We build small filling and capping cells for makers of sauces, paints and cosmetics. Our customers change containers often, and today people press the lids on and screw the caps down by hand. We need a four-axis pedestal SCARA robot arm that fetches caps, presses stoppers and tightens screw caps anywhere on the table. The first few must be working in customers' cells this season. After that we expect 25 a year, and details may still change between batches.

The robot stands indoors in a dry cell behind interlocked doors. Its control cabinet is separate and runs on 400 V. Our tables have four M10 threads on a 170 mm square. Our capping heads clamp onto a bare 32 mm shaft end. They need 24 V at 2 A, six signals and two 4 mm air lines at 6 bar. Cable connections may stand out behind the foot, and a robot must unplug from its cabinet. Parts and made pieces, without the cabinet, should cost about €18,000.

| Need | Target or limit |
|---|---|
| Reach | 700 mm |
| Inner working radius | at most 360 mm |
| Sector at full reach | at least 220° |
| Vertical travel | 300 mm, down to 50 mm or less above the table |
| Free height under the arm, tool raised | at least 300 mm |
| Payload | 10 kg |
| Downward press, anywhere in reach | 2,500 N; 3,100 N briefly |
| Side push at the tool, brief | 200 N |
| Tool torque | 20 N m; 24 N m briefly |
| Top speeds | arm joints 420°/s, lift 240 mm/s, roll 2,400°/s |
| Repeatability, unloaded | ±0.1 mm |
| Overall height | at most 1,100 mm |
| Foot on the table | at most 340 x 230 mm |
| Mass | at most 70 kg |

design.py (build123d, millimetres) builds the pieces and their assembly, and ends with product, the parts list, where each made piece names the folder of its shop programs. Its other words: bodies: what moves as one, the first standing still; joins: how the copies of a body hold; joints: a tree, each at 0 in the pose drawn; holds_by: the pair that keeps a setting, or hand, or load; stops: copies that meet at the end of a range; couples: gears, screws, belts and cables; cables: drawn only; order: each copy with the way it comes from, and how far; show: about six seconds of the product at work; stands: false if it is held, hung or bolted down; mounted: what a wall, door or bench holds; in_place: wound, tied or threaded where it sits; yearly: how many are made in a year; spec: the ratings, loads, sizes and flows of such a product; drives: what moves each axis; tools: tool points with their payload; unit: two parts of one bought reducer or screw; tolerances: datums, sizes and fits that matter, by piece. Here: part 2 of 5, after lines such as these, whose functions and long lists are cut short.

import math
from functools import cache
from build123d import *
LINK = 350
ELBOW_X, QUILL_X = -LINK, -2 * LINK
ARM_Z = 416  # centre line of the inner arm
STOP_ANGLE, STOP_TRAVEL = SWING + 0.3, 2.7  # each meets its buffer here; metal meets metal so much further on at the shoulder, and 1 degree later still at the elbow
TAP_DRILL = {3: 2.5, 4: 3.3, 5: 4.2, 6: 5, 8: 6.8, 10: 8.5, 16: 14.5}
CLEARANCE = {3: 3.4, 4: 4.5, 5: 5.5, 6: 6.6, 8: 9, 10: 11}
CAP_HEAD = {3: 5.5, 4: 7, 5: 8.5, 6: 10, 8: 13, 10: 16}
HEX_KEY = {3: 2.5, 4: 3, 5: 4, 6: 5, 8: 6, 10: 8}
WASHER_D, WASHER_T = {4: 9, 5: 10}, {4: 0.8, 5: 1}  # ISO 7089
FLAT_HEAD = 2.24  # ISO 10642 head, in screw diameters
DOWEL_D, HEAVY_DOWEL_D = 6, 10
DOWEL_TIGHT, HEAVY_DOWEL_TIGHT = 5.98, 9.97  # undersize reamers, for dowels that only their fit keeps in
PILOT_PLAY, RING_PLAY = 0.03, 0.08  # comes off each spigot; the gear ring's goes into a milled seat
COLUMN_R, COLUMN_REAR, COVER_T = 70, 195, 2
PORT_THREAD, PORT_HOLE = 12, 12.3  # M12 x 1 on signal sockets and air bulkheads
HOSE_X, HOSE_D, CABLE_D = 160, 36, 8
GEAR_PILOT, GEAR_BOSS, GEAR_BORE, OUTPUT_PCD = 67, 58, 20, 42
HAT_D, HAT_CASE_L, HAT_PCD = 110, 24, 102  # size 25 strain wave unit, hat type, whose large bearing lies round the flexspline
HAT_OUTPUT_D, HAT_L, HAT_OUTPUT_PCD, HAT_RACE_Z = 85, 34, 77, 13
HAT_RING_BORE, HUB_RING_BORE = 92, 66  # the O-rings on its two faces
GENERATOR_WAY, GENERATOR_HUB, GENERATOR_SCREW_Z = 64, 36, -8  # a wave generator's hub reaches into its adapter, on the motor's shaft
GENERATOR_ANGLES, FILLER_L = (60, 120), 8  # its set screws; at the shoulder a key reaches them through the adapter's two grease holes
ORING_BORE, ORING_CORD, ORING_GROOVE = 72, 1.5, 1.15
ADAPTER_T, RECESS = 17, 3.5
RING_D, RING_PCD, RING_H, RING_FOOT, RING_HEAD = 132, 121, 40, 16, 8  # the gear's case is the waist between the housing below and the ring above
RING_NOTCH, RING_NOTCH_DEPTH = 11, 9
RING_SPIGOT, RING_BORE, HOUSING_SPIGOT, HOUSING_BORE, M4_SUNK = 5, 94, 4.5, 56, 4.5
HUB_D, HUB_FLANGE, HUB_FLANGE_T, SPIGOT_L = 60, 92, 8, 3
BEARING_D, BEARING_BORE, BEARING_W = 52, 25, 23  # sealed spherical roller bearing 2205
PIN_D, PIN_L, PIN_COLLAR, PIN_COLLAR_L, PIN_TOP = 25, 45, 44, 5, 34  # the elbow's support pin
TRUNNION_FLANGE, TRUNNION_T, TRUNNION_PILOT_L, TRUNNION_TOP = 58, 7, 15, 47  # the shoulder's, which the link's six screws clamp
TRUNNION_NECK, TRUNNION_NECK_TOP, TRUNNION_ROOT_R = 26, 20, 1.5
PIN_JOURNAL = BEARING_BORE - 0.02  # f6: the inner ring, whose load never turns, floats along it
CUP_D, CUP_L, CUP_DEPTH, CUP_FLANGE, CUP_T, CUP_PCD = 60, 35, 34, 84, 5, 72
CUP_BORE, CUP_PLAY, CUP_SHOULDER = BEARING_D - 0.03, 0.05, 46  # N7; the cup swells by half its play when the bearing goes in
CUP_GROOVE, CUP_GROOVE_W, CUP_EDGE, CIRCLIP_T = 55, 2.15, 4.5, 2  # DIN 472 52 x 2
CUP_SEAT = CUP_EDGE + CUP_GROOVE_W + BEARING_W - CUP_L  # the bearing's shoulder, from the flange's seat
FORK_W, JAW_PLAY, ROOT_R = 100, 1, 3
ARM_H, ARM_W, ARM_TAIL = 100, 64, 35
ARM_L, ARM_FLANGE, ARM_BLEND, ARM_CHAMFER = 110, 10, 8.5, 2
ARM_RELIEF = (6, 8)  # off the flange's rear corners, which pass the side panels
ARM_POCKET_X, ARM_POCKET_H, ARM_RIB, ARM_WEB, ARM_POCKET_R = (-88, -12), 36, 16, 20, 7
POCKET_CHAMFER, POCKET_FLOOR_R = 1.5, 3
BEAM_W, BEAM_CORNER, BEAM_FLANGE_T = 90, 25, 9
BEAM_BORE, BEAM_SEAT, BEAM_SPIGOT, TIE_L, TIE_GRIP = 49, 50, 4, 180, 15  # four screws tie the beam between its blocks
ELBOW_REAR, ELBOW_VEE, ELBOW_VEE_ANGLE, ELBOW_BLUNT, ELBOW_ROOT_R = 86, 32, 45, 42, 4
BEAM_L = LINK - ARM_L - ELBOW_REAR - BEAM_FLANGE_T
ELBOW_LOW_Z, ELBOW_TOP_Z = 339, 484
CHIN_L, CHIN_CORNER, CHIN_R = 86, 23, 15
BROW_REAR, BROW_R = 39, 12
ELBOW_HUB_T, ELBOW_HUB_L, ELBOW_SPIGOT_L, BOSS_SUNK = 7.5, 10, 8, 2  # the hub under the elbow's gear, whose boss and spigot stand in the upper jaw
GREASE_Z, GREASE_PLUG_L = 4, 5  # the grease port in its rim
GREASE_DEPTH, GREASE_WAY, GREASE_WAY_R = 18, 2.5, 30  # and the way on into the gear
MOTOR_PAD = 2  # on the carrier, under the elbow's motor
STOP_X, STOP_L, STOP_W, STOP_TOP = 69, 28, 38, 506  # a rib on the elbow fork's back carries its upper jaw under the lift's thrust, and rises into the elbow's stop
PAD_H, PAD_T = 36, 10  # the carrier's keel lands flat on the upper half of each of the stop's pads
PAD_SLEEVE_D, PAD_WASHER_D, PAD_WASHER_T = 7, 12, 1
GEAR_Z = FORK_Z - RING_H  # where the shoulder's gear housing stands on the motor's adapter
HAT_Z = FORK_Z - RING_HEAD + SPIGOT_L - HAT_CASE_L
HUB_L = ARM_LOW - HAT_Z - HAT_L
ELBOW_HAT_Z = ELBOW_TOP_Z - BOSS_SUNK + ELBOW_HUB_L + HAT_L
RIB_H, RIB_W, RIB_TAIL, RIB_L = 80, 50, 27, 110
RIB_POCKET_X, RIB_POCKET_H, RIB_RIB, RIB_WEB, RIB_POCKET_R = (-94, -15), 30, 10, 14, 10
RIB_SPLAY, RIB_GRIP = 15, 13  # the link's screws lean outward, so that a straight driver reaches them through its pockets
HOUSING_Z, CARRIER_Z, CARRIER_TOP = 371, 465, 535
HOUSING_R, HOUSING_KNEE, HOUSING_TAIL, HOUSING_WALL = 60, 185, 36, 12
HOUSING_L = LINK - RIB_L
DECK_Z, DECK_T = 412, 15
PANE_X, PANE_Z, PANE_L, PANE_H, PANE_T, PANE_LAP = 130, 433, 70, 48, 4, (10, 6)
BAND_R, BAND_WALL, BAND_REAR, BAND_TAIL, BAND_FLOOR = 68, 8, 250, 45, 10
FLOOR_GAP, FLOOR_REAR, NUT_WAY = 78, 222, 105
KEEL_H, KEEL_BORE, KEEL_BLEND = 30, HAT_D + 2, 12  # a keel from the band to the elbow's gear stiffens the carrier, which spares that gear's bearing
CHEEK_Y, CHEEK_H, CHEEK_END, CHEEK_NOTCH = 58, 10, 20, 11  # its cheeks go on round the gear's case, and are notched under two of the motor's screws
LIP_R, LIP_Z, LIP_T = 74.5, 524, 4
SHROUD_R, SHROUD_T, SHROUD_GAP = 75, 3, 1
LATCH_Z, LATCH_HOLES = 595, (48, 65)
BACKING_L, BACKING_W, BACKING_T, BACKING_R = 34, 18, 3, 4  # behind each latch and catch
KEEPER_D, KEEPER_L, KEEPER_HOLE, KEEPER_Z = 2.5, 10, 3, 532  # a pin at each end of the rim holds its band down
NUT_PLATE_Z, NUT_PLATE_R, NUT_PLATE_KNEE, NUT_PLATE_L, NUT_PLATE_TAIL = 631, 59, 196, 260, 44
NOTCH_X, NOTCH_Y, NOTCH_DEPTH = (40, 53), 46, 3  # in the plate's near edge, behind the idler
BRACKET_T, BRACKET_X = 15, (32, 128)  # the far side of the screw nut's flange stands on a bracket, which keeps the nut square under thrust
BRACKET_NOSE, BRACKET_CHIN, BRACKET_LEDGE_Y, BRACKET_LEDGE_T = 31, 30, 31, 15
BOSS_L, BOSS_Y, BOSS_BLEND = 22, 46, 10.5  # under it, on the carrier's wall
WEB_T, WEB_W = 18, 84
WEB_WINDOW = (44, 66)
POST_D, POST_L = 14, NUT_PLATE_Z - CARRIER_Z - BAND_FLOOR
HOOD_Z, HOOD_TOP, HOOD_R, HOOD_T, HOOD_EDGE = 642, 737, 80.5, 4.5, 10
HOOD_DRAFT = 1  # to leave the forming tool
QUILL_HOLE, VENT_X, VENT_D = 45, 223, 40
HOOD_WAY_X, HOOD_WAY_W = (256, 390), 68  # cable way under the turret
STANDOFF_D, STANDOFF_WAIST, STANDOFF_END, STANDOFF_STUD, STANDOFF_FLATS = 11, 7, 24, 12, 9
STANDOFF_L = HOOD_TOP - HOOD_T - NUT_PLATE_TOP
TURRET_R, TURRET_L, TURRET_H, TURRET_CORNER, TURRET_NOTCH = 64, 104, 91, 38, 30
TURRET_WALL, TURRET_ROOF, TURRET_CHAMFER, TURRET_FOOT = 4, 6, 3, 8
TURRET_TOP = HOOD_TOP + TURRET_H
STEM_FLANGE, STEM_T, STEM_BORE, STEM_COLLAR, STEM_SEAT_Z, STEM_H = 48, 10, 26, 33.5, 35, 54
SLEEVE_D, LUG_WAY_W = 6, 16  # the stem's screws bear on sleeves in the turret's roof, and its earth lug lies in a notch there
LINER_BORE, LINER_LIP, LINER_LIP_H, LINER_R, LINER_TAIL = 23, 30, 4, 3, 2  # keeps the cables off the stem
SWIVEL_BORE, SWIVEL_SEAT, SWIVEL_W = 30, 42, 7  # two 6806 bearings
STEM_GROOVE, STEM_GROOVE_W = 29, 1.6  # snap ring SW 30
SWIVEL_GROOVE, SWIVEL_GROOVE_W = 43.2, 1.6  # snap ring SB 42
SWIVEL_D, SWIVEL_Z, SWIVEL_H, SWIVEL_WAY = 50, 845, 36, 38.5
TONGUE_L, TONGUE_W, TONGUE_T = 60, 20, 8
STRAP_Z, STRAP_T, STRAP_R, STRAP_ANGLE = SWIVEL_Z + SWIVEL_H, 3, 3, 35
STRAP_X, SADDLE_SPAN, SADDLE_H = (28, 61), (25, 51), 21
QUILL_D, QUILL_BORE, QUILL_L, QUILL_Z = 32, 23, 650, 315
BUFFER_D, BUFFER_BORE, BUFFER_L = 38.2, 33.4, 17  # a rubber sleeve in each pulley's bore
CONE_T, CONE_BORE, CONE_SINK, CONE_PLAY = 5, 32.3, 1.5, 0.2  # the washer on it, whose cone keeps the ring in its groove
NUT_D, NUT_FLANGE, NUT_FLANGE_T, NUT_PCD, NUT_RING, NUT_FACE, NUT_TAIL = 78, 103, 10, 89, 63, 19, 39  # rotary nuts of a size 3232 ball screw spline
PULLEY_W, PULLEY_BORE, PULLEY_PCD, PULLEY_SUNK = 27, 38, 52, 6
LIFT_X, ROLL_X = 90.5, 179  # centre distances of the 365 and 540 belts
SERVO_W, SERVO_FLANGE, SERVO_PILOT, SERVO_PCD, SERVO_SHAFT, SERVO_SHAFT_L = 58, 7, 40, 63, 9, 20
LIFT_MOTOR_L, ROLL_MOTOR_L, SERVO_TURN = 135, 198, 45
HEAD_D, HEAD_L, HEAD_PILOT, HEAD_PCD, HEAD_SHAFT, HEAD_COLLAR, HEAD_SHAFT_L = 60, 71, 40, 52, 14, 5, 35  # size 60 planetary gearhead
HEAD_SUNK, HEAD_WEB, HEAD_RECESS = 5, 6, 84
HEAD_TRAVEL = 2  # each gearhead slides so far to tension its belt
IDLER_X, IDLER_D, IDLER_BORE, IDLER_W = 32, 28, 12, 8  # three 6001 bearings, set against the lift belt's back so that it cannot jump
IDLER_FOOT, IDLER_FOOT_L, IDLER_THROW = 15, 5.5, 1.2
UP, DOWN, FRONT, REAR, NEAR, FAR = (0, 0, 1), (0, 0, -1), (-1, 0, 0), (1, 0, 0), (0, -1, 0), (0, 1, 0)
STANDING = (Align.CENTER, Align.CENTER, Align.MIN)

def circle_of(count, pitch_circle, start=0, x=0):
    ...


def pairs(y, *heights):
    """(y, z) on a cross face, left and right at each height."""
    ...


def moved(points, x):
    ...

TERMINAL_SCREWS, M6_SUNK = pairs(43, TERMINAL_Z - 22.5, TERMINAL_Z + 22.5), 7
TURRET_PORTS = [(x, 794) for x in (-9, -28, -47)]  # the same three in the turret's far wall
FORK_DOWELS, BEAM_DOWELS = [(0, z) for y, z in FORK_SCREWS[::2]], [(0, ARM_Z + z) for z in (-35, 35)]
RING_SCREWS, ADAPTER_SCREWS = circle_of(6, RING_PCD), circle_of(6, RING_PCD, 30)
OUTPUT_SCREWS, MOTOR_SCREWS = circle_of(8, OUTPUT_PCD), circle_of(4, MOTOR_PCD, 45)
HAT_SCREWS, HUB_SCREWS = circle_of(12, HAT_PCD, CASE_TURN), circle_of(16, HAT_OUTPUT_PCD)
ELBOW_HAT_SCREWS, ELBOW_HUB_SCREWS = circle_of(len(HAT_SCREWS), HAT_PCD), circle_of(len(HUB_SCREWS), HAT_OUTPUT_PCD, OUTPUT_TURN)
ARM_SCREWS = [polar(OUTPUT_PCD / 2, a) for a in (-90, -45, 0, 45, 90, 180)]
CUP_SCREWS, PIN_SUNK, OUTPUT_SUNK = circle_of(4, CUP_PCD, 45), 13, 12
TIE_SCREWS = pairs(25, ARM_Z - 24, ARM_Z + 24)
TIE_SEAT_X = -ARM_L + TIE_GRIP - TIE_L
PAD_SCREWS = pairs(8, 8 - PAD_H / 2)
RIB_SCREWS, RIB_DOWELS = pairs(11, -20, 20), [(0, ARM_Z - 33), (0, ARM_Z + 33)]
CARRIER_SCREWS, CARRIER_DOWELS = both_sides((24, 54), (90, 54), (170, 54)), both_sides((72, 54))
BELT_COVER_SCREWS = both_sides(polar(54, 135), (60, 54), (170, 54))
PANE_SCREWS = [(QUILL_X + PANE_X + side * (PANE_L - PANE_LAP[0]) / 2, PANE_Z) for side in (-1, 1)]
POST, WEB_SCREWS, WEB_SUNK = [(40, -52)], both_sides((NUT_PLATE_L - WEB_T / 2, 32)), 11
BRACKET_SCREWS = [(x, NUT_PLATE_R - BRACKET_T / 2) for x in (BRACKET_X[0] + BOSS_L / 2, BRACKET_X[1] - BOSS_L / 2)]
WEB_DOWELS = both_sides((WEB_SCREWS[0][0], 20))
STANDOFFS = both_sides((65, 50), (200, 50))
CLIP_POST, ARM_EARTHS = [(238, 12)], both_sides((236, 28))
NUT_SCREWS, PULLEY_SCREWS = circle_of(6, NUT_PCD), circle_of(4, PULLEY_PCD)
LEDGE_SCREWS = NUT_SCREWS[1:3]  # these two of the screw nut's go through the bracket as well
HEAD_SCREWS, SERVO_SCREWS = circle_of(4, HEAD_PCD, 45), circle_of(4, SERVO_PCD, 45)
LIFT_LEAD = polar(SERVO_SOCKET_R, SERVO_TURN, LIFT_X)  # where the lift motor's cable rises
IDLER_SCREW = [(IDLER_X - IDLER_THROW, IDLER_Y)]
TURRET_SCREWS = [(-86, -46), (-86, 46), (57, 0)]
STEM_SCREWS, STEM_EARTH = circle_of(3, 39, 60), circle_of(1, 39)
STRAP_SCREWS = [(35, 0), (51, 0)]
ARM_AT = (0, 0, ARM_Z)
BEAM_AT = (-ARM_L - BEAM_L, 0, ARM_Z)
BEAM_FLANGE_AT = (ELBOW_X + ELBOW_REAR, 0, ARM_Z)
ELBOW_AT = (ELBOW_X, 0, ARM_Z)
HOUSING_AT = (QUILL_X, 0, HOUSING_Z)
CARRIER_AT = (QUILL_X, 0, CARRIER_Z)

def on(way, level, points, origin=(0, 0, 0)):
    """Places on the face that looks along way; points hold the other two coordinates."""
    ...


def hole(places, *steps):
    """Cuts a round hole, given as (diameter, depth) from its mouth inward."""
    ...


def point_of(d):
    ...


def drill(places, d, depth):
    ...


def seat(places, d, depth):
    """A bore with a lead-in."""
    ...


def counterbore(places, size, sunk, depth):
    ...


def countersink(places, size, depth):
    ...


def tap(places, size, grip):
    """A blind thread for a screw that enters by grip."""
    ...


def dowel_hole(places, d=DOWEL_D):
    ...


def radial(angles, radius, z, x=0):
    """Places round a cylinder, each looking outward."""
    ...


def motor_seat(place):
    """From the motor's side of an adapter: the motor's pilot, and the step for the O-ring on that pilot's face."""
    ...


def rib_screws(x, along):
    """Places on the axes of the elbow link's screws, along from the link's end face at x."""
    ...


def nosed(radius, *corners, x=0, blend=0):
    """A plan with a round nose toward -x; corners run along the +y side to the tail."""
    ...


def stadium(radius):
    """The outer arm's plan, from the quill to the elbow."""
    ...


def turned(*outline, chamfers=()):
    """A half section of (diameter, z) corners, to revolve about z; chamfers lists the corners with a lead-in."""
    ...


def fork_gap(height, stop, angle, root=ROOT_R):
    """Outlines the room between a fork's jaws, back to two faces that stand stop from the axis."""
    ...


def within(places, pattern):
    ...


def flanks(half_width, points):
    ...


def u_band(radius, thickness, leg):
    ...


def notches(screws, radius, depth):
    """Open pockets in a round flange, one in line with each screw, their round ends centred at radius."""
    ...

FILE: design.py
def make_gear_housing():
    floor, pilot, step = HAT_Z - GEAR_Z, GEAR_PILOT - PILOT_PLAY, HAT_RING_BORE + 2 * ORING_CORD
    with BuildPart() as housing:
        revolve(turned((HOUSING_BORE, -HOUSING_SPIGOT), (pilot, -HOUSING_SPIGOT), (pilot, 0), (RING_D, 0), (RING_D, RING_FOOT), (HAT_D, RING_FOOT), (HAT_D, floor), (step, floor),
                       (step, floor - ORING_GROOVE), (HOUSING_BORE, floor - ORING_GROOVE), chamfers=(1, 3, 5)), Axis.Z)
        notches(RING_SCREWS, RING_D / 2 - RING_NOTCH_DEPTH + RING_NOTCH / 2, RING_FOOT)  # for a key to the ring's screws
        drill(on(DOWN, 0, ADAPTER_SCREWS), 6, RING_FOOT)
        counterbore(on(DOWN, 0, HAT_SCREWS), 4, M4_SUNK, floor)
    return housing.part


def make_motor_adapter():
    thread = FILLER_L + 3
    with BuildPart() as adapter:
        revolve(turned((0, 0), (RING_D, 0), (RING_D, ADAPTER_T), (0, ADAPTER_T), chamfers=(1, 2)), Axis.Z)
        drill(on(UP, ADAPTER_T, [(0, 0)]), ORING_BORE + 2 * ORING_CORD, ORING_GROOVE)
        seat(on(UP, ADAPTER_T - ORING_GROOVE, [(0, 0)]), GEAR_PILOT, ADAPTER_T)
        motor_seat(on(DOWN, 0, [(0, 0)]))
        drill(on(DOWN, 0, MOTOR_SCREWS), 8, ADAPTER_T)
        drill(on(DOWN, 0, ADAPTER_SCREWS), CLEARANCE[6], ADAPTER_T)
        notches(ADAPTER_SCREWS, RING_PCD / 2, M6_SUNK)  # for the heads above the motor's flange
        hole(radial(GENERATOR_ANGLES, RING_D / 2, ADAPTER_T + GENERATOR_SCREW_Z), (8, 0), (8, thread), (TAP_DRILL[8], thread), (TAP_DRILL[8], RING_D / 3))
    return adapter.part


def make_output_hub():
    pilot, top, step = GEAR_BORE - PILOT_PLAY, HUB_L + SPIGOT_L, HUB_RING_BORE + 2 * ORING_CORD
    with BuildPart() as hub:
        revolve(turned((0, ORING_GROOVE), (step, ORING_GROOVE), (step, 0), (HAT_OUTPUT_D, 0), (HAT_OUTPUT_D, -SPIGOT_L), (HUB_FLANGE, -SPIGOT_L), (HUB_FLANGE, HUB_FLANGE_T),
                       (HUB_D, HUB_FLANGE_T), (HUB_D, HUB_L), (pilot, HUB_L), (pilot, top), (0, top), chamfers=(4, 5, 6, 8, 10)), Axis.Z)
        drill(on(UP, HUB_FLANGE_T, HUB_SCREWS), CLEARANCE[4], HUB_FLANGE_T)
        tap(on(UP, HUB_L, ARM_SCREWS), 8, 13)
    return hub.part


def make_trunnion():
    pilot = GEAR_BORE - PILOT_PLAY
    with BuildPart() as trunnion:
        revolve(turned((0, -TRUNNION_PILOT_L), (pilot, -TRUNNION_PILOT_L), (pilot, 0), (TRUNNION_FLANGE, 0), (TRUNNION_FLANGE, TRUNNION_T), (TRUNNION_NECK, TRUNNION_T),
                       (TRUNNION_NECK, TRUNNION_NECK_TOP), (PIN_JOURNAL, TRUNNION_NECK_TOP), (PIN_JOURNAL, TRUNNION_TOP), (0, TRUNNION_TOP), chamfers=(1, 8)), Axis.Z)
        fillet(trunnion.edges().filter_by_position(Axis.Z, TRUNNION_T, TRUNNION_T).sort_by(SortBy.RADIUS)[0], TRUNNION_ROOT_R)
        drill(on(UP, TRUNNION_T, ARM_SCREWS), CLEARANCE[8], TRUNNION_T)
    return trunnion.part


def make_support_pin():
    shank = PIN_D - PILOT_PLAY
    with BuildPart() as pin:
        revolve(turned((0, -PIN_L), (shank, -PIN_L), (shank, 0), (PIN_COLLAR, 0), (PIN_COLLAR, PIN_COLLAR_L), (PIN_JOURNAL, PIN_COLLAR_L),
                       (PIN_JOURNAL, PIN_TOP), (0, PIN_TOP), chamfers=(1, 6)), Axis.Z)
        counterbore(on(UP, PIN_TOP, [(0, 0)]), 8, PIN_SUNK, PIN_TOP + PIN_L)
    return pin.part


def make_bearing_cup():
    pilot, floor = CUP_D - CUP_PLAY, CUP_DEPTH - CUP_L
    with BuildPart() as cup:
        revolve(turned((0, floor), (CUP_SHOULDER, floor), (CUP_SHOULDER, CUP_SEAT), (CUP_BORE, CUP_SEAT), (CUP_BORE, -CUP_L), (pilot, -CUP_L), (pilot, 0),
                       (CUP_FLANGE, 0), (CUP_FLANGE, CUP_T), (0, CUP_T), chamfers=(4, 5, 8)), Axis.Z)
        drill(on(DOWN, CUP_EDGE - CUP_L, [(0, 0)]), CUP_GROOVE, CUP_GROOVE_W)
        countersink(on(UP, CUP_T, CUP_SCREWS), 4, CUP_T)
    return cup.part


def side_pocket(length, height, radius, depth):
    """A link's side pocket, from the side face at z = 0 down: a chamfered rim and a rounded floor."""
    c = POCKET_CHAMFER
    with BuildPart() as pocket:
        with BuildSketch():
            RectangleRounded(length, height, radius)
        extrude(amount=-depth)
        fillet(pocket.edges().group_by(Axis.Z)[0], POCKET_FLOOR_R)
        with BuildSketch():
            RectangleRounded(length + 2 * c, height + 2 * c, radius + c)
        extrude(amount=-c, taper=45)
    return pocket.part


def rib_pockets(width, span, height, rib, web, radius):
    """Two pockets in each side of a link, a rib between them and a web behind them."""
    pocket = side_pocket(span[1] - span[0], height, radius, (width - web) / 2)
    with Locations(*flanks(width / 2, [(sum(span) / 2, side * (rib + height) / 2) for side in (-1, 1)])):
        add(pocket, mode=Mode.SUBTRACT)


def link_plan(width, tail, length):
    with BuildSketch() as plan:
        Circle(tail)
        Rectangle(length, width, align=(Align.MAX, Align.CENTER))
        Rectangle(3 * length, width, mode=Mode.INTERSECT)
    return plan.sketch


def beam_spigot(length):
    d = BEAM_SEAT - PILOT_PLAY
    with BuildPart() as spigot:
        revolve(turned((0, 0), (d, 0), (d, length), (0, length), chamfers=(2,)), Axis.Z)
    return spigot.part


def make_shoulder_link():
    back = ARM_FLANGE - ARM_L
    with BuildPart() as link:
        with BuildSketch() as plan:
            add(link_plan(ARM_W, ARM_TAIL, ARM_L))
            side = [(back, ARM_H / 2 - ARM_RELIEF[1]), (back - ARM_RELIEF[0], ARM_H / 2), (-ARM_L, ARM_H / 2)]
            Polygon(*side, *[(x, -y) for x, y in reversed(side)], align=None)
            fillet(plan.vertices().filter_by_position(Axis.X, back, back).sort_by(Axis.Y)[1:3], ARM_BLEND)
            chamfer(plan.vertices().group_by(Axis.X)[0], ARM_CHAMFER)
        extrude(amount=ARM_H / 2, both=True)
        levels = link.edges().group_by(Axis.Z)
        chamfer(levels[0] + levels[-1], ARM_CHAMFER)  # clears the fork's roots, so that the link lands flat on the vee if it drives its buffer home
        with Locations(*on(FRONT, -ARM_L, [(0, 0)])):
            add(beam_spigot(BEAM_SPIGOT))
        rib_pockets(ARM_W, ARM_POCKET_X, ARM_POCKET_H, ARM_RIB, ARM_WEB, ARM_POCKET_R)
        drill(on(FRONT, -ARM_L, TIE_SCREWS, ARM_AT), 10, ARM_L + ARM_POCKET_X[0] + ARM_POCKET_R)
        dowel_hole(on(FRONT, -ARM_L, BEAM_DOWELS, ARM_AT), HEAVY_DOWEL_D)
        drill(on(UP, ARM_H / 2, ARM_SCREWS), CLEARANCE[8], ARM_H)
        for way in (UP, DOWN):  # one bore centres both trunnion and hub
            seat(on(way, way[2] * ARM_H / 2, [(0, 0)]), GEAR_BORE, ARM_H)
    return link.part


# ---------------------------------------------------------------- inner arm and elbow
def octagon():
    half, flat = BEAM_W / 2, BEAM_W / 2 - BEAM_CORNER
    return [(half, -flat), (half, flat), (flat, half), (-flat, half), (-half, flat), (-half, -flat), (-flat, -half), (flat, -half)]


def make_beam():
    with BuildPart() as beam:
        with BuildSketch(Plane.YZ):
            Polygon(*octagon(), align=None)
            Circle(BEAM_BORE / 2, mode=Mode.SUBTRACT)
            with Locations(*[(y, z - ARM_Z) for y, z in TIE_SCREWS]):
                Circle(CLEARANCE[10] / 2, mode=Mode.SUBTRACT)
        extrude(amount=BEAM_L)
        for way, x in ((FRONT, BEAM_AT[0]), (REAR, -ARM_L)):
            seat(on(way, x, [(0, ARM_Z)], BEAM_AT), BEAM_SEAT, BEAM_SPIGOT + 1)
            dowel_hole(on(way, x, BEAM_DOWELS, BEAM_AT), HEAVY_DOWEL_D)
    return beam.part


def make_beam_flange():
    face = BEAM_FLANGE_AT[0]
    with BuildPart() as flange:
        with BuildSketch(Plane.YZ) as outline:
            Rectangle(FORK_W, ARM_H)
            chamfer(outline.vertices(), ARM_CHAMFER)
        extrude(amount=BEAM_FLANGE_T)
        seat(on(FRONT, 0, [(0, 0)]), BEAM_SEAT, BEAM_FLANGE_T)
        drill(on(FRONT, face, TIE_SCREWS, BEAM_FLANGE_AT), CLEARANCE[10], BEAM_FLANGE_T)
        drill(on(FRONT, face, BEAM_DOWELS, BEAM_FLANGE_AT), HEAVY_DOWEL_D, BEAM_FLANGE_T)
    return flange.part


ELBOW_STOP = ELBOW_VEE * math.cos(math.radians(ELBOW_VEE_ANGLE))


def pad_places(proud):
    """The middles of the two pads on the elbow fork's stop, proud of its flanks; the upper edges are flush."""
    return [place * Rot(Z=turn) for place, turn in zip(flanks(STOP_W / 2 + proud, [(STOP_X, STOP_TOP - ARM_Z - PAD_H / 2)]), (0, 180))]


def make_elbow_fork():
    low, top, half, gap = ELBOW_LOW_Z - ARM_Z, ELBOW_TOP_Z - ARM_Z, FORK_W / 2, RIB_H / 2 + JAW_PLAY
    stop_front, stop_top = KEEL_BORE / 2, STOP_TOP - ARM_Z
    with BuildPart() as fork:
        with BuildSketch(Plane.XZ) as flank:
            Polygon((-half, low), (CHIN_L / 2, low), (CHIN_L / 2, -ARM_H / 2), (ELBOW_REAR, -ARM_H / 2), (ELBOW_REAR, ARM_H / 2),
                    (BROW_REAR, ARM_H / 2), (BROW_REAR, top), (-half, top), align=None)
            fillet(flank.vertices().sort_by_distance((CHIN_L / 2, -ARM_H / 2, 0))[0], CHIN_R)
            fillet(flank.vertices().sort_by_distance((BROW_REAR, ARM_H / 2, 0))[0], BROW_R)
        extrude(amount=half, both=True)
        with BuildSketch(Plane.XZ) as rib:  # with the stop
            Polygon((0, 0), (ELBOW_REAR, 0), (ELBOW_REAR, stop_top), (stop_front, stop_top), (stop_front, top), (0, top), align=None)
            fillet(rib.vertices().sort_by_distance((stop_front, top, 0))[0], BROW_R)
        extrude(amount=STOP_W / 2, both=True)
        fillet([e for e in fork.edges() if math.isclose(abs(e.center().Y), STOP_W / 2) and e.bounding_box().max.Z < top + 1e-3 and e.center().Z < top - 1], ELBOW_ROOT_R)
        with BuildSketch():  # round nose of the upper jaw
            Rectangle(FORK_W, 2 * FORK_W, align=(Align.MAX, Align.CENTER))
            Circle(half, mode=Mode.SUBTRACT)
        extrude(amount=top, mode=Mode.SUBTRACT)
        with BuildSketch():  # chamfered nose of the lower jaw
            Rectangle(FORK_W, 2 * FORK_W, align=(Align.MAX, Align.CENTER))
            side = [(0, half), (CHIN_CORNER - CHIN_L / 2, half), (-CHIN_L / 2, half - CHIN_CORNER)]
            Polygon(*side, *[(x, -y) for x, y in reversed(side)], align=None, mode=Mode.SUBTRACT)
        extrude(amount=low, mode=Mode.SUBTRACT)
        for room in (*fork_gap(2 * gap, ELBOW_STOP, ELBOW_VEE_ANGLE, ELBOW_ROOT_R), next(fork_gap(2 * gap, ELBOW_BLUNT, 0, ELBOW_ROOT_R))):
            extrude(room, FORK_W, both=True, mode=Mode.SUBTRACT)
        with Locations(*on(REAR, ELBOW_REAR, [(0, 0)])):
            add(beam_spigot(BEAM_FLANGE_T + BEAM_SPIGOT))
        counterbore(on(FRONT, ELBOW_X, TIE_SCREWS, ELBOW_AT), 10, TIE_SEAT_X - ELBOW_X, ELBOW_REAR)
        dowel_hole(on(REAR, ELBOW_X + ELBOW_REAR, BEAM_DOWELS, ELBOW_AT), HEAVY_DOWEL_D)
        drill(on(UP, top, [(0, 0)]), GEAR_BOSS + 1, BOSS_SUNK)
        seat(on(UP, top - BOSS_SUNK, [(0, 0)]), GEAR_BORE, top - BOSS_SUNK - gap + ROOT_R)  # for the hub's spigot, in line with the cup's seat
        tap(within(pad_places(0), on(UP, 0, PAD_SCREWS)), 4, 5)
        counterbore(on(DOWN, gap - ROOT_R, OUTPUT_SCREWS), 8, OUTPUT_SUNK + ROOT_R, top - gap + ROOT_R)
        seat(on(DOWN, low, [(0, 0)]), CUP_D, ROOT_R - gap - low)
        tap(on(DOWN, low, CUP_SCREWS), 4, 7)
    return fork.part


def grease_port(proud=0):
    return on(NEAR, -HUB_FLANGE / 2 - proud, [(0, GREASE_Z)])


def make_elbow_hub():
    """From the face of the gear's output. Threadlocker seals the output screws and the grease plug."""
    pilot, top, step = GEAR_BORE - PILOT_PLAY, ELBOW_HUB_L + ELBOW_SPIGOT_L, HUB_RING_BORE + 2 * ORING_CORD
    thread, core = GREASE_PLUG_L + 2, TAP_DRILL[4]
    with BuildPart() as hub:
        revolve(turned((0, ORING_GROOVE), (step, ORING_GROOVE), (step, 0), (HAT_OUTPUT_D, 0), (HAT_OUTPUT_D, -SPIGOT_L), (HUB_FLANGE, -SPIGOT_L), (HUB_FLANGE, ELBOW_HUB_T),
                       (GEAR_BOSS, ELBOW_HUB_T), (GEAR_BOSS, ELBOW_HUB_L), (pilot, ELBOW_HUB_L), (pilot, top), (0, top), chamfers=(4, 5, 6, 8, 10)), Axis.Z)
        counterbore(on(UP, ELBOW_HUB_T, ELBOW_HUB_SCREWS), 4, M4_SUNK, ELBOW_HUB_T)
        drill(on(UP, ELBOW_HUB_L, OUTPUT_SCREWS), 8, ELBOW_HUB_L)
        hole(grease_port(), (4, 0), (4, thread), (core, thread), (core, GREASE_DEPTH), (0, GREASE_DEPTH + point_of(core)))
        drill(on(DOWN, 0, [(0, -GREASE_WAY_R)]), GREASE_WAY, GREASE_Z)
    return hub.part


def make_stop_pad():
    with BuildPart() as pad:
        with BuildSketch():
            RectangleRounded(STOP_L, PAD_H, 2)
        extrude(amount=PAD_T)
        drill(on(UP, PAD_T, PAD_SCREWS), PAD_SLEEVE_D + 0.2, PAD_T)
    return pad.part


def make_elbow_link():
    with BuildPart() as link:
        extrude(link_plan(RIB_W, RIB_TAIL, RIB_L), RIB_H / 2, both=True)
        rib_pockets(RIB_W, RIB_POCKET_X, RIB_POCKET_H, RIB_RIB, RIB_WEB, RIB_POCKET_R)
        counterbore(rib_screws(-RIB_L, 2 * RIB_GRIP), 8, RIB_GRIP, 3 * RIB_GRIP)
        dowel_hole(on(FRONT, ELBOW_X - RIB_L, RIB_DOWELS, ELBOW_AT))
        seat(on(DOWN, -RIB_H / 2, [(0, 0)]), PIN_D, PIN_L + 1)
        tap(on(DOWN, PIN_L + 1 - RIB_H / 2, [(0, 0)]), 8, 13)
    return link.part


# ---------------------------------------------------------------- outer arm
def housing_plan(inset=0):
    """The lower housing's outline, or a line that runs inset inside it."""
    slant = math.atan2(HOUSING_R - HOUSING_TAIL, HOUSING_L - HOUSING_KNEE)
    radius, knee = HOUSING_R - inset, HOUSING_KNEE - inset * math.tan(slant / 2)
    tail = radius - (HOUSING_L - inset - knee) * math.tan(slant)
    return nosed(radius, (knee, radius), (HOUSING_L - inset, tail), blend=9)


def head_screws(x):
    """Along and across the belt, so that a straight key passes it."""
    return circle_of(len(HEAD_SCREWS), HEAD_PCD, 0, x)


def slots(points, width, z, depth):
    with BuildSketch(Plane.XY.offset(z)) as plan:
        with Locations(*points):
            SlotCenterToCenter(HEAD_TRAVEL, width)
    extrude(plan.sketch, depth, mode=Mode.SUBTRACT)


def head_slide(x, face, way):
    """Slots for a gearhead's body, pilot and screws, from the face at which it enters; way is 1 upward and -1 downward."""
    slots([(x, 0)], HEAD_D + 1, face, way * HEAD_SUNK)
    slots([(x, 0)], HEAD_PILOT + 0.2, face + way * HEAD_SUNK, way * HEAD_WEB)
    slots(head_screws(x), CLEARANCE[5], face + way * HEAD_SUNK, way * HEAD_WEB)

def make_lower_housing():
    top, deck, floor = CARRIER_Z - HOUSING_Z, DECK_Z - HOUSING_Z, DECK_Z + DECK_T - HOUSING_Z
    rear = QUILL_X + HOUSING_L
    with BuildPart() as housing:
        extrude(housing_plan(), top, dir=UP)
        extrude(housing_plan(HOUSING_WALL), deck, dir=UP, mode=Mode.SUBTRACT)  # belt room
        with BuildSketch(Plane.XY.offset(floor)):
            add(housing_plan(HOUSING_WALL))
            Circle(NUT_FLANGE / 2 + 1.5)
        extrude(amount=top - floor, mode=Mode.SUBTRACT)
        seat(on(UP, floor, [(0, 0)]), NUT_D, DECK_T)
        drill(on(UP, floor, NUT_SCREWS), 6, DECK_T)
        head_slide(ROLL_X, floor, -1)
        slots([(ROLL_X, 0)], HEAD_D + 6, deck, DECK_T - HEAD_SUNK - HEAD_WEB)
        with BuildSketch(Plane.XZ.offset(HOUSING_R)):
            with Locations((PANE_X, PANE_Z - HOUSING_Z)):
                RectangleRounded(PANE_L - 2 * PANE_LAP[0], PANE_H - 2 * PANE_LAP[1], 4)
        extrude(amount=-HOUSING_WALL, mode=Mode.SUBTRACT)
        tap(on(NEAR, -HOUSING_R, PANE_SCREWS, HOUSING_AT), 4, 6)
        tap(on(UP, top, CARRIER_SCREWS), 6, 10)
        dowel_hole(on(UP, top, CARRIER_DOWELS), DOWEL_TIGHT)
        tap(on(DOWN, 0, BELT_COVER_SCREWS), 4, 6)
        drill([Pos(Z=ARM_Z - HOUSING_Z) * p for p in rib_screws(HOUSING_L, 2)], 8, HOUSING_WALL + 4)
        drill(on(REAR, rear, RIB_DOWELS, HOUSING_AT), DOWEL_D, HOUSING_WALL)
    return housing.part


def make_belt_cover():
    with BuildPart() as cover:
        extrude(housing_plan(1), COVER_T, dir=UP)
        drill(on(UP, COVER_T, [(0, 0)]), QUILL_D + 5, COVER_T)
        drill(on(UP, COVER_T, BELT_COVER_SCREWS), CLEARANCE[4], COVER_T)
    return cover.part


def make_window():
    with BuildPart() as pane:
        with BuildSketch():
            RectangleRounded(PANE_L, PANE_H, 2)
            with Locations((-PANE_L / 2, 0), (PANE_L / 2, 0)):  # an open slot for each screw
                SlotCenterToCenter(PANE_LAP[0], CLEARANCE[4], mode=Mode.SUBTRACT)
        extrude(amount=PANE_T)
    return pane.part


def keeper_places(proud, origin=(0, 0, 0)):
    """At the nose of each hood band, proud of its outer face."""
    return on(FRONT, QUILL_X - SHROUD_R - proud, [(0, KEEPER_Z)], origin) + on(REAR, ELBOW_X + SHROUD_R + proud, [(0, KEEPER_Z)], origin)


def keel_plan(half_width, *corners):
    """Round the elbow's gear, by corners on the +y side, and blended into the band's flanks where they are half_width from the middle."""
    run = (BAND_REAR - HOUSING_KNEE) / (BAND_R - BAND_TAIL)
    side = [*corners, *[(BAND_REAR - (y - BAND_TAIL) * run, y) for y in (half_width, half_width + BAND_WALL / 2)]]
    with BuildSketch() as plan:
        Polygon(*side, *[(x, -y) for x, y in reversed(side)], align=None)
        fillet(plan.vertices().group_by(Axis.X)[1], KEEL_BLEND)
        with Locations((LINK, 0)):
            Circle(KEEL_BORE / 2, mode=Mode.SUBTRACT)
    return plan.sketch


def make_carrier():
    top, lip = CARRIER_TOP - CARRIER_Z, LIP_Z - CARRIER_Z
    under, inside = top - ADAPTER_T, BAND_R - BAND_WALL
    gear, motor = ELBOW_HAT_Z - CARRIER_Z, top + MOTOR_PAD
    stop_face = [Vector(LINK, 0) + Vector(x, STOP_W / 2 + PAD_T).rotate(Axis.Z, STOP_ANGLE) for x in (STOP_X - STOP_L, STOP_X + STOP_L / 2)]
    with BuildPart() as carrier:
        extrude(nosed(BAND_R, (HOUSING_KNEE, BAND_R), (BAND_REAR, BAND_TAIL), blend=9), under, dir=UP)
        for radius, z, height in ((BAND_R, under, lip - under), (LIP_R, lip, LIP_T), (SHROUD_R - SHROUD_T, lip + LIP_T, top - lip - LIP_T)):
            with BuildSketch(Plane.XY.offset(z)):
                add(stadium(radius))
            extrude(amount=height)
        with Locations((LINK, 0, top)):
            Cylinder(RING_D / 2, MOTOR_PAD, align=STANDING)
        extrude(Pos(Z=under) * keel_plan(BAND_TAIL, *[(p.X, p.Y) for p in stop_face]), KEEL_H, dir=DOWN)  # its two slanted faces meet the elbow's stop
        extrude(Pos(Z=under) * keel_plan(CHEEK_Y, (LINK - CHEEK_END, CHEEK_Y)), CHEEK_H, dir=DOWN)  # the keel's cheeks
        with BuildSketch(Plane.XY.offset(BAND_FLOOR)) as room:
            add(nosed(inside, (HOUSING_KNEE, inside), (BAND_REAR - 2 * BAND_WALL, BAND_TAIL - 2), blend=12))
            with Locations(*[(x, BOSS_Y) for x, y in BRACKET_SCREWS]):
                RectangleRounded(BOSS_L, BOSS_L, 3, align=(Align.CENTER, Align.MIN), mode=Mode.SUBTRACT)
            fillet([v for v in room.vertices().group_by(Axis.Y)[-1] if 1 < v.X < BRACKET_X[1] + 1], BOSS_BLEND)
        extrude(amount=top, mode=Mode.SUBTRACT)
        with BuildSketch():  # way for the spline nut, both drives and the lift motor's plug
            with Locations((FLOOR_REAR / 2, 0)):
                RectangleRounded(FLOOR_REAR, FLOOR_GAP, 12)
            Circle(NUT_WAY / 2)
            with Locations(LIFT_LEAD):
                Circle(13)
        extrude(amount=BAND_FLOOR, mode=Mode.SUBTRACT)
        drill(on(DOWN, 0, CARRIER_SCREWS), CLEARANCE[6], BAND_FLOOR)
        drill(on(DOWN, 0, CARRIER_DOWELS), DOWEL_D, BAND_FLOOR)
        countersink(on(DOWN, 0, POST), 6, BAND_FLOOR)
        tap(on(UP, top, WEB_SCREWS + BRACKET_SCREWS), 6, 10)
        dowel_hole(on(UP, top, WEB_DOWELS))
        hole(keeper_places(-SHROUD_T, CARRIER_AT), (KEEPER_D, 0), (KEEPER_D, KEEPER_L - SHROUD_T), (0, KEEPER_L - SHROUD_T + point_of(KEEPER_D)))
        seat(on(DOWN, under, [(LINK, 0)]), HAT_D, gear - under)
        drill(on(DOWN, gear, [(LINK, 0)]), HAT_RING_BORE + 2 * ORING_CORD, ORING_GROOVE)
        drill(on(DOWN, gear, [(LINK, 0)]), GENERATOR_WAY, motor - gear)
        tap(on(DOWN, gear, moved(ELBOW_HAT_SCREWS, LINK)), 4, 6)
        motor_seat(on(UP, motor, [(LINK, 0)]))
        drill(on(UP, motor, moved(MOTOR_SCREWS, LINK)), 8, motor - under)
        drill(on(DOWN, under - CHEEK_H, moved(MOTOR_SCREWS[1:3], LINK)), CHEEK_NOTCH, CHEEK_H)
    return carrier.part


def make_post():
    with BuildPart() as post:
        revolve(turned((0, 0), (POST_D, 0), (POST_D, POST_L), (0, POST_L), chamfers=(1, 2)), Axis.Z)
        tap(on(DOWN, 0, [(0, 0)]) + on(UP, POST_L, [(0, 0)]), 6, 12)
    return post.part


def make_web():
    height = NUT_PLATE_Z - CARRIER_TOP
    with BuildPart() as web:
        with BuildSketch(Plane.YZ):
            with Locations((0, height / 2)):
                Rectangle(WEB_W, height)
                RectangleRounded(*WEB_WINDOW, 9, mode=Mode.SUBTRACT)
        extrude(amount=WEB_T / 2, both=True)
        drill(on(UP, height, [(0, y) for x, y in WEB_SCREWS]), CLEARANCE[6], height)
        for way, z, d in ((DOWN, 0, DOWEL_D), (UP, height, DOWEL_TIGHT)):
            dowel_hole(on(way, z, [(0, y) for x, y in WEB_DOWELS]), d)
    return web.part


def make_nut_bracket():
    """From the nut plate's underside: a wall on the carrier, with a ledge that reaches under the screw nut's flange."""
    (front, rear), foot, nose = BRACKET_X, CARRIER_TOP - NUT_PLATE_Z, BRACKET_NOSE
    with BuildPart() as bracket:
        with BuildSketch(Plane.XZ.offset(-NUT_PLATE_R)):
            Polygon((-nose, -NUT_FLANGE_T), (-nose, -BRACKET_CHIN), (front, foot), (rear, foot), (rear, 0), (nose, 0), (nose, -NUT_FLANGE_T), align=None)
        extrude(amount=BRACKET_T)
        with Locations((0, BRACKET_LEDGE_Y, -NUT_FLANGE_T)):
            Box(2 * nose, NUT_PLATE_R - BRACKET_LEDGE_Y, BRACKET_LEDGE_T, align=(Align.CENTER, Align.MIN, Align.MAX))
        extrude(nosed(NUT_PLATE_R, (NUT_PLATE_KNEE, NUT_PLATE_R)), -foot, dir=DOWN, mode=Mode.INTERSECT)
        drill(on(UP, 0, [(0, 0)]), NUT_D + 1, -foot)
        drill(on(UP, 0, LEDGE_SCREWS + BRACKET_SCREWS), CLEARANCE[6], -foot)
    return bracket.part


def make_nut_plate():
    with BuildPart() as plate:
        with BuildSketch():
            add(nosed(NUT_PLATE_R, (NUT_PLATE_KNEE, NUT_PLATE_R), (NUT_PLATE_L, NUT_PLATE_TAIL)))
            with Locations((ROLL_X, 0)):
                RectangleRounded(SERVO_W + 2 + HEAD_TRAVEL, SERVO_W + 2 + HEAD_TRAVEL, 7, rotation=SERVO_TURN, mode=Mode.SUBTRACT)
        extrude(amount=DECK_T)
        seat(on(DOWN, 0, [(0, 0)]), NUT_D, DECK_T)
        head_slide(LIFT_X, 0, 1)
        drill(on(UP, DECK_T, [(LIFT_X, 0)]), HEAD_RECESS, DECK_T - HEAD_SUNK - HEAD_WEB)
        drill(on(DOWN, 0, [LIFT_LEAD]), 20, DECK_T)
        with BuildSketch(Plane.XY.offset(DECK_T)):
            with Locations((sum(NOTCH_X) / 2, -NOTCH_Y)):
                RectangleRounded(NOTCH_X[1] - NOTCH_X[0], NUT_PLATE_R, 3.5, align=(Align.CENTER, Align.MAX))
        extrude(amount=-NOTCH_DEPTH, mode=Mode.SUBTRACT)
        drill(on(UP, DECK_T, NUT_SCREWS + STANDOFFS), 6, DECK_T)
        drill(on(UP, DECK_T, IDLER_SCREW + CLIP_POST + ARM_EARTHS), 5, DECK_T)
        drill(on(UP, DECK_T, WEB_DOWELS), DOWEL_D, DECK_T)
        counterbore(on(UP, DECK_T, POST), 6, M6_SUNK, DECK_T)
        counterbore(on(UP, DECK_T, WEB_SCREWS + BRACKET_SCREWS), 6, WEB_SUNK, DECK_T)
    return plate.part


STUD_RELIEF_D, STUD_RELIEF_L, FLATS_Z = 4.6, 2, (4, 12)


def make_standoff():
    d, waist, end, top = STANDOFF_D, STANDOFF_WAIST, STANDOFF_END, STANDOFF_L
    with BuildPart() as standoff:
        revolve(turned((0, -STANDOFF_STUD), (6, -STANDOFF_STUD), (6, -STUD_RELIEF_L), (STUD_RELIEF_D, -STUD_RELIEF_L), (STUD_RELIEF_D, 0), (d, 0), (d, end), (waist, end),
                       (waist, top - end), (d, top - end), (d, top), (0, top), chamfers=(1, 10)), Axis.Z)
        tap(on(UP, top, [(0, 0)]), 6, 12)
        with Locations(*[(0, side * (STANDOFF_FLATS + d) / 2, sum(FLATS_Z) / 2) for side in (-1, 1)]):
            Box(d, d, FLATS_Z[1] - FLATS_Z[0], mode=Mode.SUBTRACT)  # spanner flats
    return standoff.part


def make_lift_buffer():
    with BuildPart() as buffer:
        with BuildSketch():
            Circle(BUFFER_D / 2)
            Circle(BUFFER_BORE / 2, mode=Mode.SUBTRACT)
        extrude(amount=BUFFER_L)
    return buffer.part


def make_buffer_washer():
    outside = PULLEY_BORE - CONE_PLAY
    with BuildPart() as washer:
        revolve(turned((CONE_BORE, 0), (outside, 0), (outside, CONE_T), (CONE_BORE + 2 * CONE_SINK, CONE_T), (CONE_BORE, CONE_T - CONE_SINK)), Axis.Z)
    return washer.part


IDLER_H = IDLER_FOOT_L + 3 * IDLER_W - 0.2


def make_idler_eccentric():
    with BuildPart() as eccentric:
        revolve(turned((0, 0), (IDLER_FOOT, 0), (IDLER_FOOT, IDLER_FOOT_L), (IDLER_BORE, IDLER_FOOT_L), (IDLER_BORE, IDLER_H), (0, IDLER_H), chamfers=(1, 4)), Axis.Z)
        drill(on(UP, IDLER_H, [(IDLER_THROW, 0)]), CLEARANCE[5], IDLER_H)
    return eccentric.part


SHROUD_LEG = (LINK - SHROUD_GAP) / 2
SHROUD_Z = LIP_Z + LIP_T
SHROUD_H = HOOD_Z - SHROUD_Z - SHROUD_GAP  # an unlatched band slides out under the hood's rim


def make_hood_band():
    with BuildPart() as band:
        extrude(u_band(SHROUD_R - SHROUD_T, SHROUD_T, SHROUD_LEG), SHROUD_H, dir=UP)
        drill(on(NEAR, -SHROUD_R, [(LINK / 2 - x, LATCH_Z - SHROUD_Z) for x in LATCH_HOLES]), CLEARANCE[4], 2 * SHROUD_R)
        drill(on(FRONT, -SHROUD_R, [(0, KEEPER_Z - SHROUD_Z)]), KEEPER_HOLE, 2 * SHROUD_T)
    return band.part


LATCH_MIDDLE = sum(LATCH_HOLES) / 2


def make_latch_backing():
    with BuildPart() as backing:
        with BuildSketch():
            RectangleRounded(BACKING_L, BACKING_W, BACKING_R)
        extrude(amount=BACKING_T)
        drill(on(UP, BACKING_T, [(x - LATCH_MIDDLE, 0) for x in LATCH_HOLES]), 4, BACKING_T)
    return backing.part


def hood_form(inset):
    """The hood as a solid, inset under its outer face."""
    with BuildPart() as form:
        extrude(stadium(HOOD_R - inset), HOOD_TOP - HOOD_Z - inset, dir=UP, taper=HOOD_DRAFT)
        fillet(form.edges().group_by(Axis.Z)[-1], HOOD_EDGE - inset)
    return form.part


def make_hood():
    top = HOOD_TOP - HOOD_Z
    with BuildPart() as hood:
        add(hood_form(0))
        add(hood_form(HOOD_T), mode=Mode.SUBTRACT)
        with BuildSketch(Plane.XY.offset(top)):
            Circle(QUILL_HOLE / 2)
            with Locations((VENT_X, 0)):
                Circle(VENT_D / 2)
            with Locations((sum(HOOD_WAY_X) / 2, 0)):
                RectangleRounded(HOOD_WAY_X[1] - HOOD_WAY_X[0], HOOD_WAY_W, 12)
        extrude(amount=-HOOD_T, mode=Mode.SUBTRACT)
        countersink(on(UP, top, STANDOFFS), 6, HOOD_T)
        drill(on(UP, top, moved(TURRET_SCREWS, LINK)), CLEARANCE[4], HOOD_T)
    return hood.part


def turret_plan(inset):
    with BuildSketch() as plan:
        add(nosed(TURRET_R - inset, (TURRET_L - inset, TURRET_R - inset), blend=TURRET_CORNER - inset), rotation=180)
        with Locations((VENT_X - LINK, 0)):
            Circle(TURRET_NOTCH + inset, mode=Mode.SUBTRACT)
        fillet([v for v in plan.vertices().group_by(Axis.X)[0] if abs(v.Y) < TURRET_R - TURRET_CORNER - 0.5], 12 - inset)
    return plan.sketch


def make_turret():
    with BuildPart() as turret:
        extrude(turret_plan(0), TURRET_H, dir=UP)
        chamfer(turret.edges().group_by(Axis.Z)[-1], TURRET_CHAMFER)
        with BuildSketch():  # the room inside, less a column round each screw
            add(turret_plan(TURRET_WALL))
            with Locations(*TURRET_SCREWS):
                Circle(8, mode=Mode.SUBTRACT)
        extrude(amount=TURRET_H - TURRET_ROOF, mode=Mode.SUBTRACT)
        counterbore(on(UP, TURRET_H, TURRET_SCREWS), 4, TURRET_H - TURRET_FOOT, TURRET_H)
        drill(on(UP, TURRET_H, [(0, 0)]), SWIVEL_BORE + 0.5, TURRET_ROOF)
        drill(on(UP, TURRET_H, STEM_SCREWS), SLEEVE_D + 0.2, TURRET_ROOF)
        with BuildSketch(Plane.XY.offset(TURRET_H)):  # notch for the earth lug, which the stem's flange covers
            Rectangle(STEM_FLANGE, LUG_WAY_W, align=(Align.MIN, Align.CENTER))
            Circle(STEM_FLANGE / 2 - 0.2, mode=Mode.INTERSECT)
        extrude(amount=-TURRET_ROOF, mode=Mode.SUBTRACT)
        drill(on(FAR, TURRET_R, TURRET_PORTS, (0, 0, HOOD_TOP)), PORT_HOLE, TURRET_WALL)
    return turret.part


STEM_GROOVE_Z = STEM_SEAT_Z + 2 * SWIVEL_W


def make_swivel_stem():
    d, groove = SWIVEL_BORE, STEM_GROOVE_Z
    with BuildPart() as stem:
        revolve(turned((STEM_BORE, -TURRET_ROOF), (d, -TURRET_ROOF), (d, 0), (STEM_FLANGE, 0), (STEM_FLANGE, STEM_T), (STEM_COLLAR, STEM_T), (STEM_COLLAR, STEM_SEAT_Z),
                       (d, STEM_SEAT_Z), (d, groove), (STEM_GROOVE, groove), (STEM_GROOVE, groove + STEM_GROOVE_W), (d, groove + STEM_GROOVE_W), (d, STEM_H),
                       (STEM_BORE, STEM_H), chamfers=(0, 1, 4, 12, 13)), Axis.Z)
        drill(on(UP, STEM_T, STEM_SCREWS + STEM_EARTH), 4, STEM_T)
    return stem.part


def make_stem_liner():
    outside, end = STEM_BORE + 0.06, -STEM_H - TURRET_ROOF - LINER_TAIL
    with BuildPart() as liner:
        revolve(turned((LINER_BORE, end), (outside, end), (outside, 0), (LINER_LIP, 0), (LINER_LIP, LINER_LIP_H), (LINER_BORE, LINER_LIP_H), chamfers=(0, 1)), Axis.Z)
        fillet(liner.edges().group_by(Axis.Z)[-1].sort_by(SortBy.RADIUS)[0], LINER_R)
    return liner.part


SWIVEL_FLOOR = TURRET_TOP + STEM_SEAT_Z - SWIVEL_Z


def make_swivel_ring():
    with BuildPart() as ring:
        Cylinder(SWIVEL_D / 2, SWIVEL_H, align=STANDING)
        with BuildSketch(Plane.XY.offset(SWIVEL_H)) as plan:
            Circle(SWIVEL_D / 2)
            Rectangle(TONGUE_L, TONGUE_W, align=(Align.MIN, Align.CENTER))
            fillet([v for v in plan.vertices() if abs(v.Y) > 1 and v.X < SWIVEL_D], 6)
        extrude(amount=-TONGUE_T)
        seat(on(UP, SWIVEL_H, [(0, 0)]), SWIVEL_SEAT, SWIVEL_H - SWIVEL_FLOOR)
        drill(on(UP, SWIVEL_H, [(0, 0)]), SWIVEL_WAY, SWIVEL_H)
        drill(on(DOWN, SWIVEL_FLOOR + 2 * SWIVEL_W, [(0, 0)]), SWIVEL_GROOVE, SWIVEL_GROOVE_W)
        drill(on(UP, SWIVEL_H, STRAP_SCREWS), 5, TONGUE_T)
    return ring.part


SADDLE = Plane((STRAP_X[1], 0, 0), *[(math.cos(math.radians(a)), 0, math.sin(math.radians(a))) for a in (STRAP_ANGLE, STRAP_ANGLE + 90)])  # underside of the strap's slope
SADDLE_W = HOSE_D + 2 * STRAP_T


def make_hose_strap():
    shift = STRAP_T * math.tan(math.radians(STRAP_ANGLE / 2))
    ends = [SADDLE.from_local_coords((SADDLE_SPAN[1], 0, t)) for t in (0, STRAP_T)]
    with BuildPart() as strap:
        with BuildSketch(Plane.XZ) as flank:
            Polygon((STRAP_X[0], 0), (STRAP_X[1], 0), *[(p.X, p.Z) for p in ends], (STRAP_X[1] - shift, STRAP_T), (STRAP_X[0], STRAP_T), align=None)
            fillet(flank.vertices().sort_by_distance((STRAP_X[1], 0, 0))[0], STRAP_R + STRAP_T)
            fillet(flank.vertices().sort_by_distance((STRAP_X[1] - shift, STRAP_T, 0))[0], STRAP_R)
        extrude(amount=TONGUE_W / 2, both=True)
        with BuildSketch(Plane(SADDLE.from_local_coords((SADDLE_SPAN[0], 0, 0)), FAR, SADDLE.x_dir)) as saddle:
            Rectangle(SADDLE_W, SADDLE_H, align=(Align.CENTER, Align.MIN))
            fillet(saddle.vertices().group_by(Axis.Y)[0], STRAP_R + STRAP_T)
            with Locations((0, STRAP_T)):
                RectangleRounded(HOSE_D, 2 * SADDLE_H, STRAP_R, align=(Align.CENTER, Align.MIN), mode=Mode.SUBTRACT)
        extrude(amount=SADDLE_SPAN[1] - SADDLE_SPAN[0])
        drill(on(UP, STRAP_T, STRAP_SCREWS), CLEARANCE[5], STRAP_T)
    return strap.part


# ---------------------------------------------------------------- bought: fasteners
def hex_socket(z, across, depth):
    with BuildSketch(Plane.XY.offset(z)) as socket:
        RegularPolygon(across / 2, 6, major_radius=False)
    extrude(socket.sketch, -depth, mode=Mode.SUBTRACT)


def shank(size, length):
    tip = min(0.6, 0.12 * size)
    return [(0, -length), (size - 2 * tip, -length), (size, tip - length)]


@cache
def make_cap_screw(size, length):
    head = CAP_HEAD[size]
    with BuildPart() as screw:
        revolve(turned(*shank(size, length), (size, 0), (head, 0), (head, 0.9 * size), (0.9 * head, size), (0, size)), Axis.Z)
        hex_socket(size, HEX_KEY[size], 0.55 * size)
    return screw.part


@cache
def make_button_screw(size, length):
    head, high = 1.9 * size, 0.55 * size
    with BuildPart() as screw:
        with BuildSketch(Plane.XZ):
            with BuildLine():
                Polyline((0.2 * head, high), (0, high), *[(d / 2, z) for d, z in shank(size, length)], (size / 2, 0), (head / 2, 0), (head / 2, 0.15 * high))
                RadiusArc((head / 2, 0.15 * high), (0.2 * head, high), -size)
            make_face()
        revolve(axis=Axis.Z)
        hex_socket(high, 0.6 * size, 0.3 * size)
    return screw.part


@cache
def make_flat_screw(size, length):
    head = FLAT_HEAD * size
    with BuildPart() as screw:
        revolve(turned(*shank(size, length), (size, (size - head) / 2), (head, 0), (0, 0)), Axis.Z)
        hex_socket(0, 0.62 * size, 0.4 * size)
    return screw.part


@cache
def make_set_screw(size, length):
    with BuildPart() as screw:
        revolve(turned(*shank(size, length), (size, 0), (0, 0)), Axis.Z)
        hex_socket(0, size / 2, 0.4 * size)
    return screw.part


@cache
def make_lock_nut():
    with BuildPart() as nut:
        with BuildSketch():
            RegularPolygon(3.5, 6, major_radius=False)
            Circle(2, mode=Mode.SUBTRACT)
        extrude(amount=3.2)
        revolve(turned((4, 3.2), (6.6, 3.2), (6.6, 5), (4, 5), chamfers=(2,)), Axis.Z)  # nylon insert
    return nut.part


@cache
def make_ring(bore, outside, width):
    """A washer, or one ring of a ball bearing."""
    with BuildPart() as ring:
        revolve(turned((bore, 0), (outside, 0), (outside, width), (bore, width)), Axis.Z)
    return ring.part


ROLLER_CIRCLE, ROLLER_D, BEARING_LAND = 39, 6.5, 34  # 2205
ROLLER_ROWS = [(0, 0, BEARING_W / 2 + side * 4) for side in (-1, 1)]


@cache
def make_support_inner_ring():
    """With its two rows of rollers, each drawn as one ring."""
    with BuildPart() as ring:
        add(make_ring(BEARING_BORE, BEARING_LAND, BEARING_W))
        with Locations(*ROLLER_ROWS):
            Torus(ROLLER_CIRCLE / 2, ROLLER_D / 2)
    return ring.part


@cache
def make_support_outer_ring():
    """With its two seals."""
    with BuildPart() as ring:
        add(make_ring(BEARING_LAND + 0.6, BEARING_D, BEARING_W))
        with Locations(*ROLLER_ROWS):
            Torus(ROLLER_CIRCLE / 2, ROLLER_D / 2 + 0.02, mode=Mode.SUBTRACT)
    return ring.part


def make_washer(size):
    return make_ring(size + 0.3, WASHER_D[size], WASHER_T[size])


@cache
def make_dowel(length, d=DOWEL_D):
    with BuildPart() as dowel:
        revolve(turned((0, 0), (d, 0), (d, length), (0, length), chamfers=(1, 2)), Axis.Z)
    return dowel.part


@cache
def make_pull_dowel():
    """ISO 8735, with a thread to draw it out by."""
    with BuildPart() as dowel:
        add(make_dowel(20))
        drill(on(UP, 20, [(0, 0)]), 4, 6)
    return dowel.part


@cache
def make_snap_ring(bore, outside, width):
    with BuildPart() as ring:
        with BuildSketch():
            Circle(outside / 2)
            Circle(bore / 2, mode=Mode.SUBTRACT)
            Rectangle(outside, 4, align=(Align.MIN, Align.CENTER), mode=Mode.SUBTRACT)
        extrude(amount=width)
    return ring.part


@cache
def make_circlip():
    radius, back, lug, gap, eye = CUP_GROOVE / 2, 4.7, 6.7, 7.6, 2.5
    with BuildPart() as ring:
        with BuildSketch():
            Circle(radius)
            with Locations((0, -0.2 * back)):
                Circle(radius - 0.8 * back, mode=Mode.SUBTRACT)
            with Locations((0, -radius)):
                Rectangle(gap + 4 * eye, 2 * lug + 2)
                Rectangle(gap, 2 * radius, mode=Mode.SUBTRACT)
            Circle(radius, mode=Mode.INTERSECT)
            with Locations(*pairs(gap / 2 + eye, lug - eye / 2 - radius)):
                Circle(eye / 2, mode=Mode.SUBTRACT)  # for the pliers
        extrude(amount=CIRCLIP_T)
    return ring.part


@cache
def make_wire_ring(bore, wire, arc=360):
    with BuildPart() as ring:
        with BuildSketch(Plane.XZ):
            with Locations(((bore + wire) / 2, 0)):
                Circle(wire / 2)
        revolve(axis=Axis.Z, revolution_arc=arc)
    return ring.part
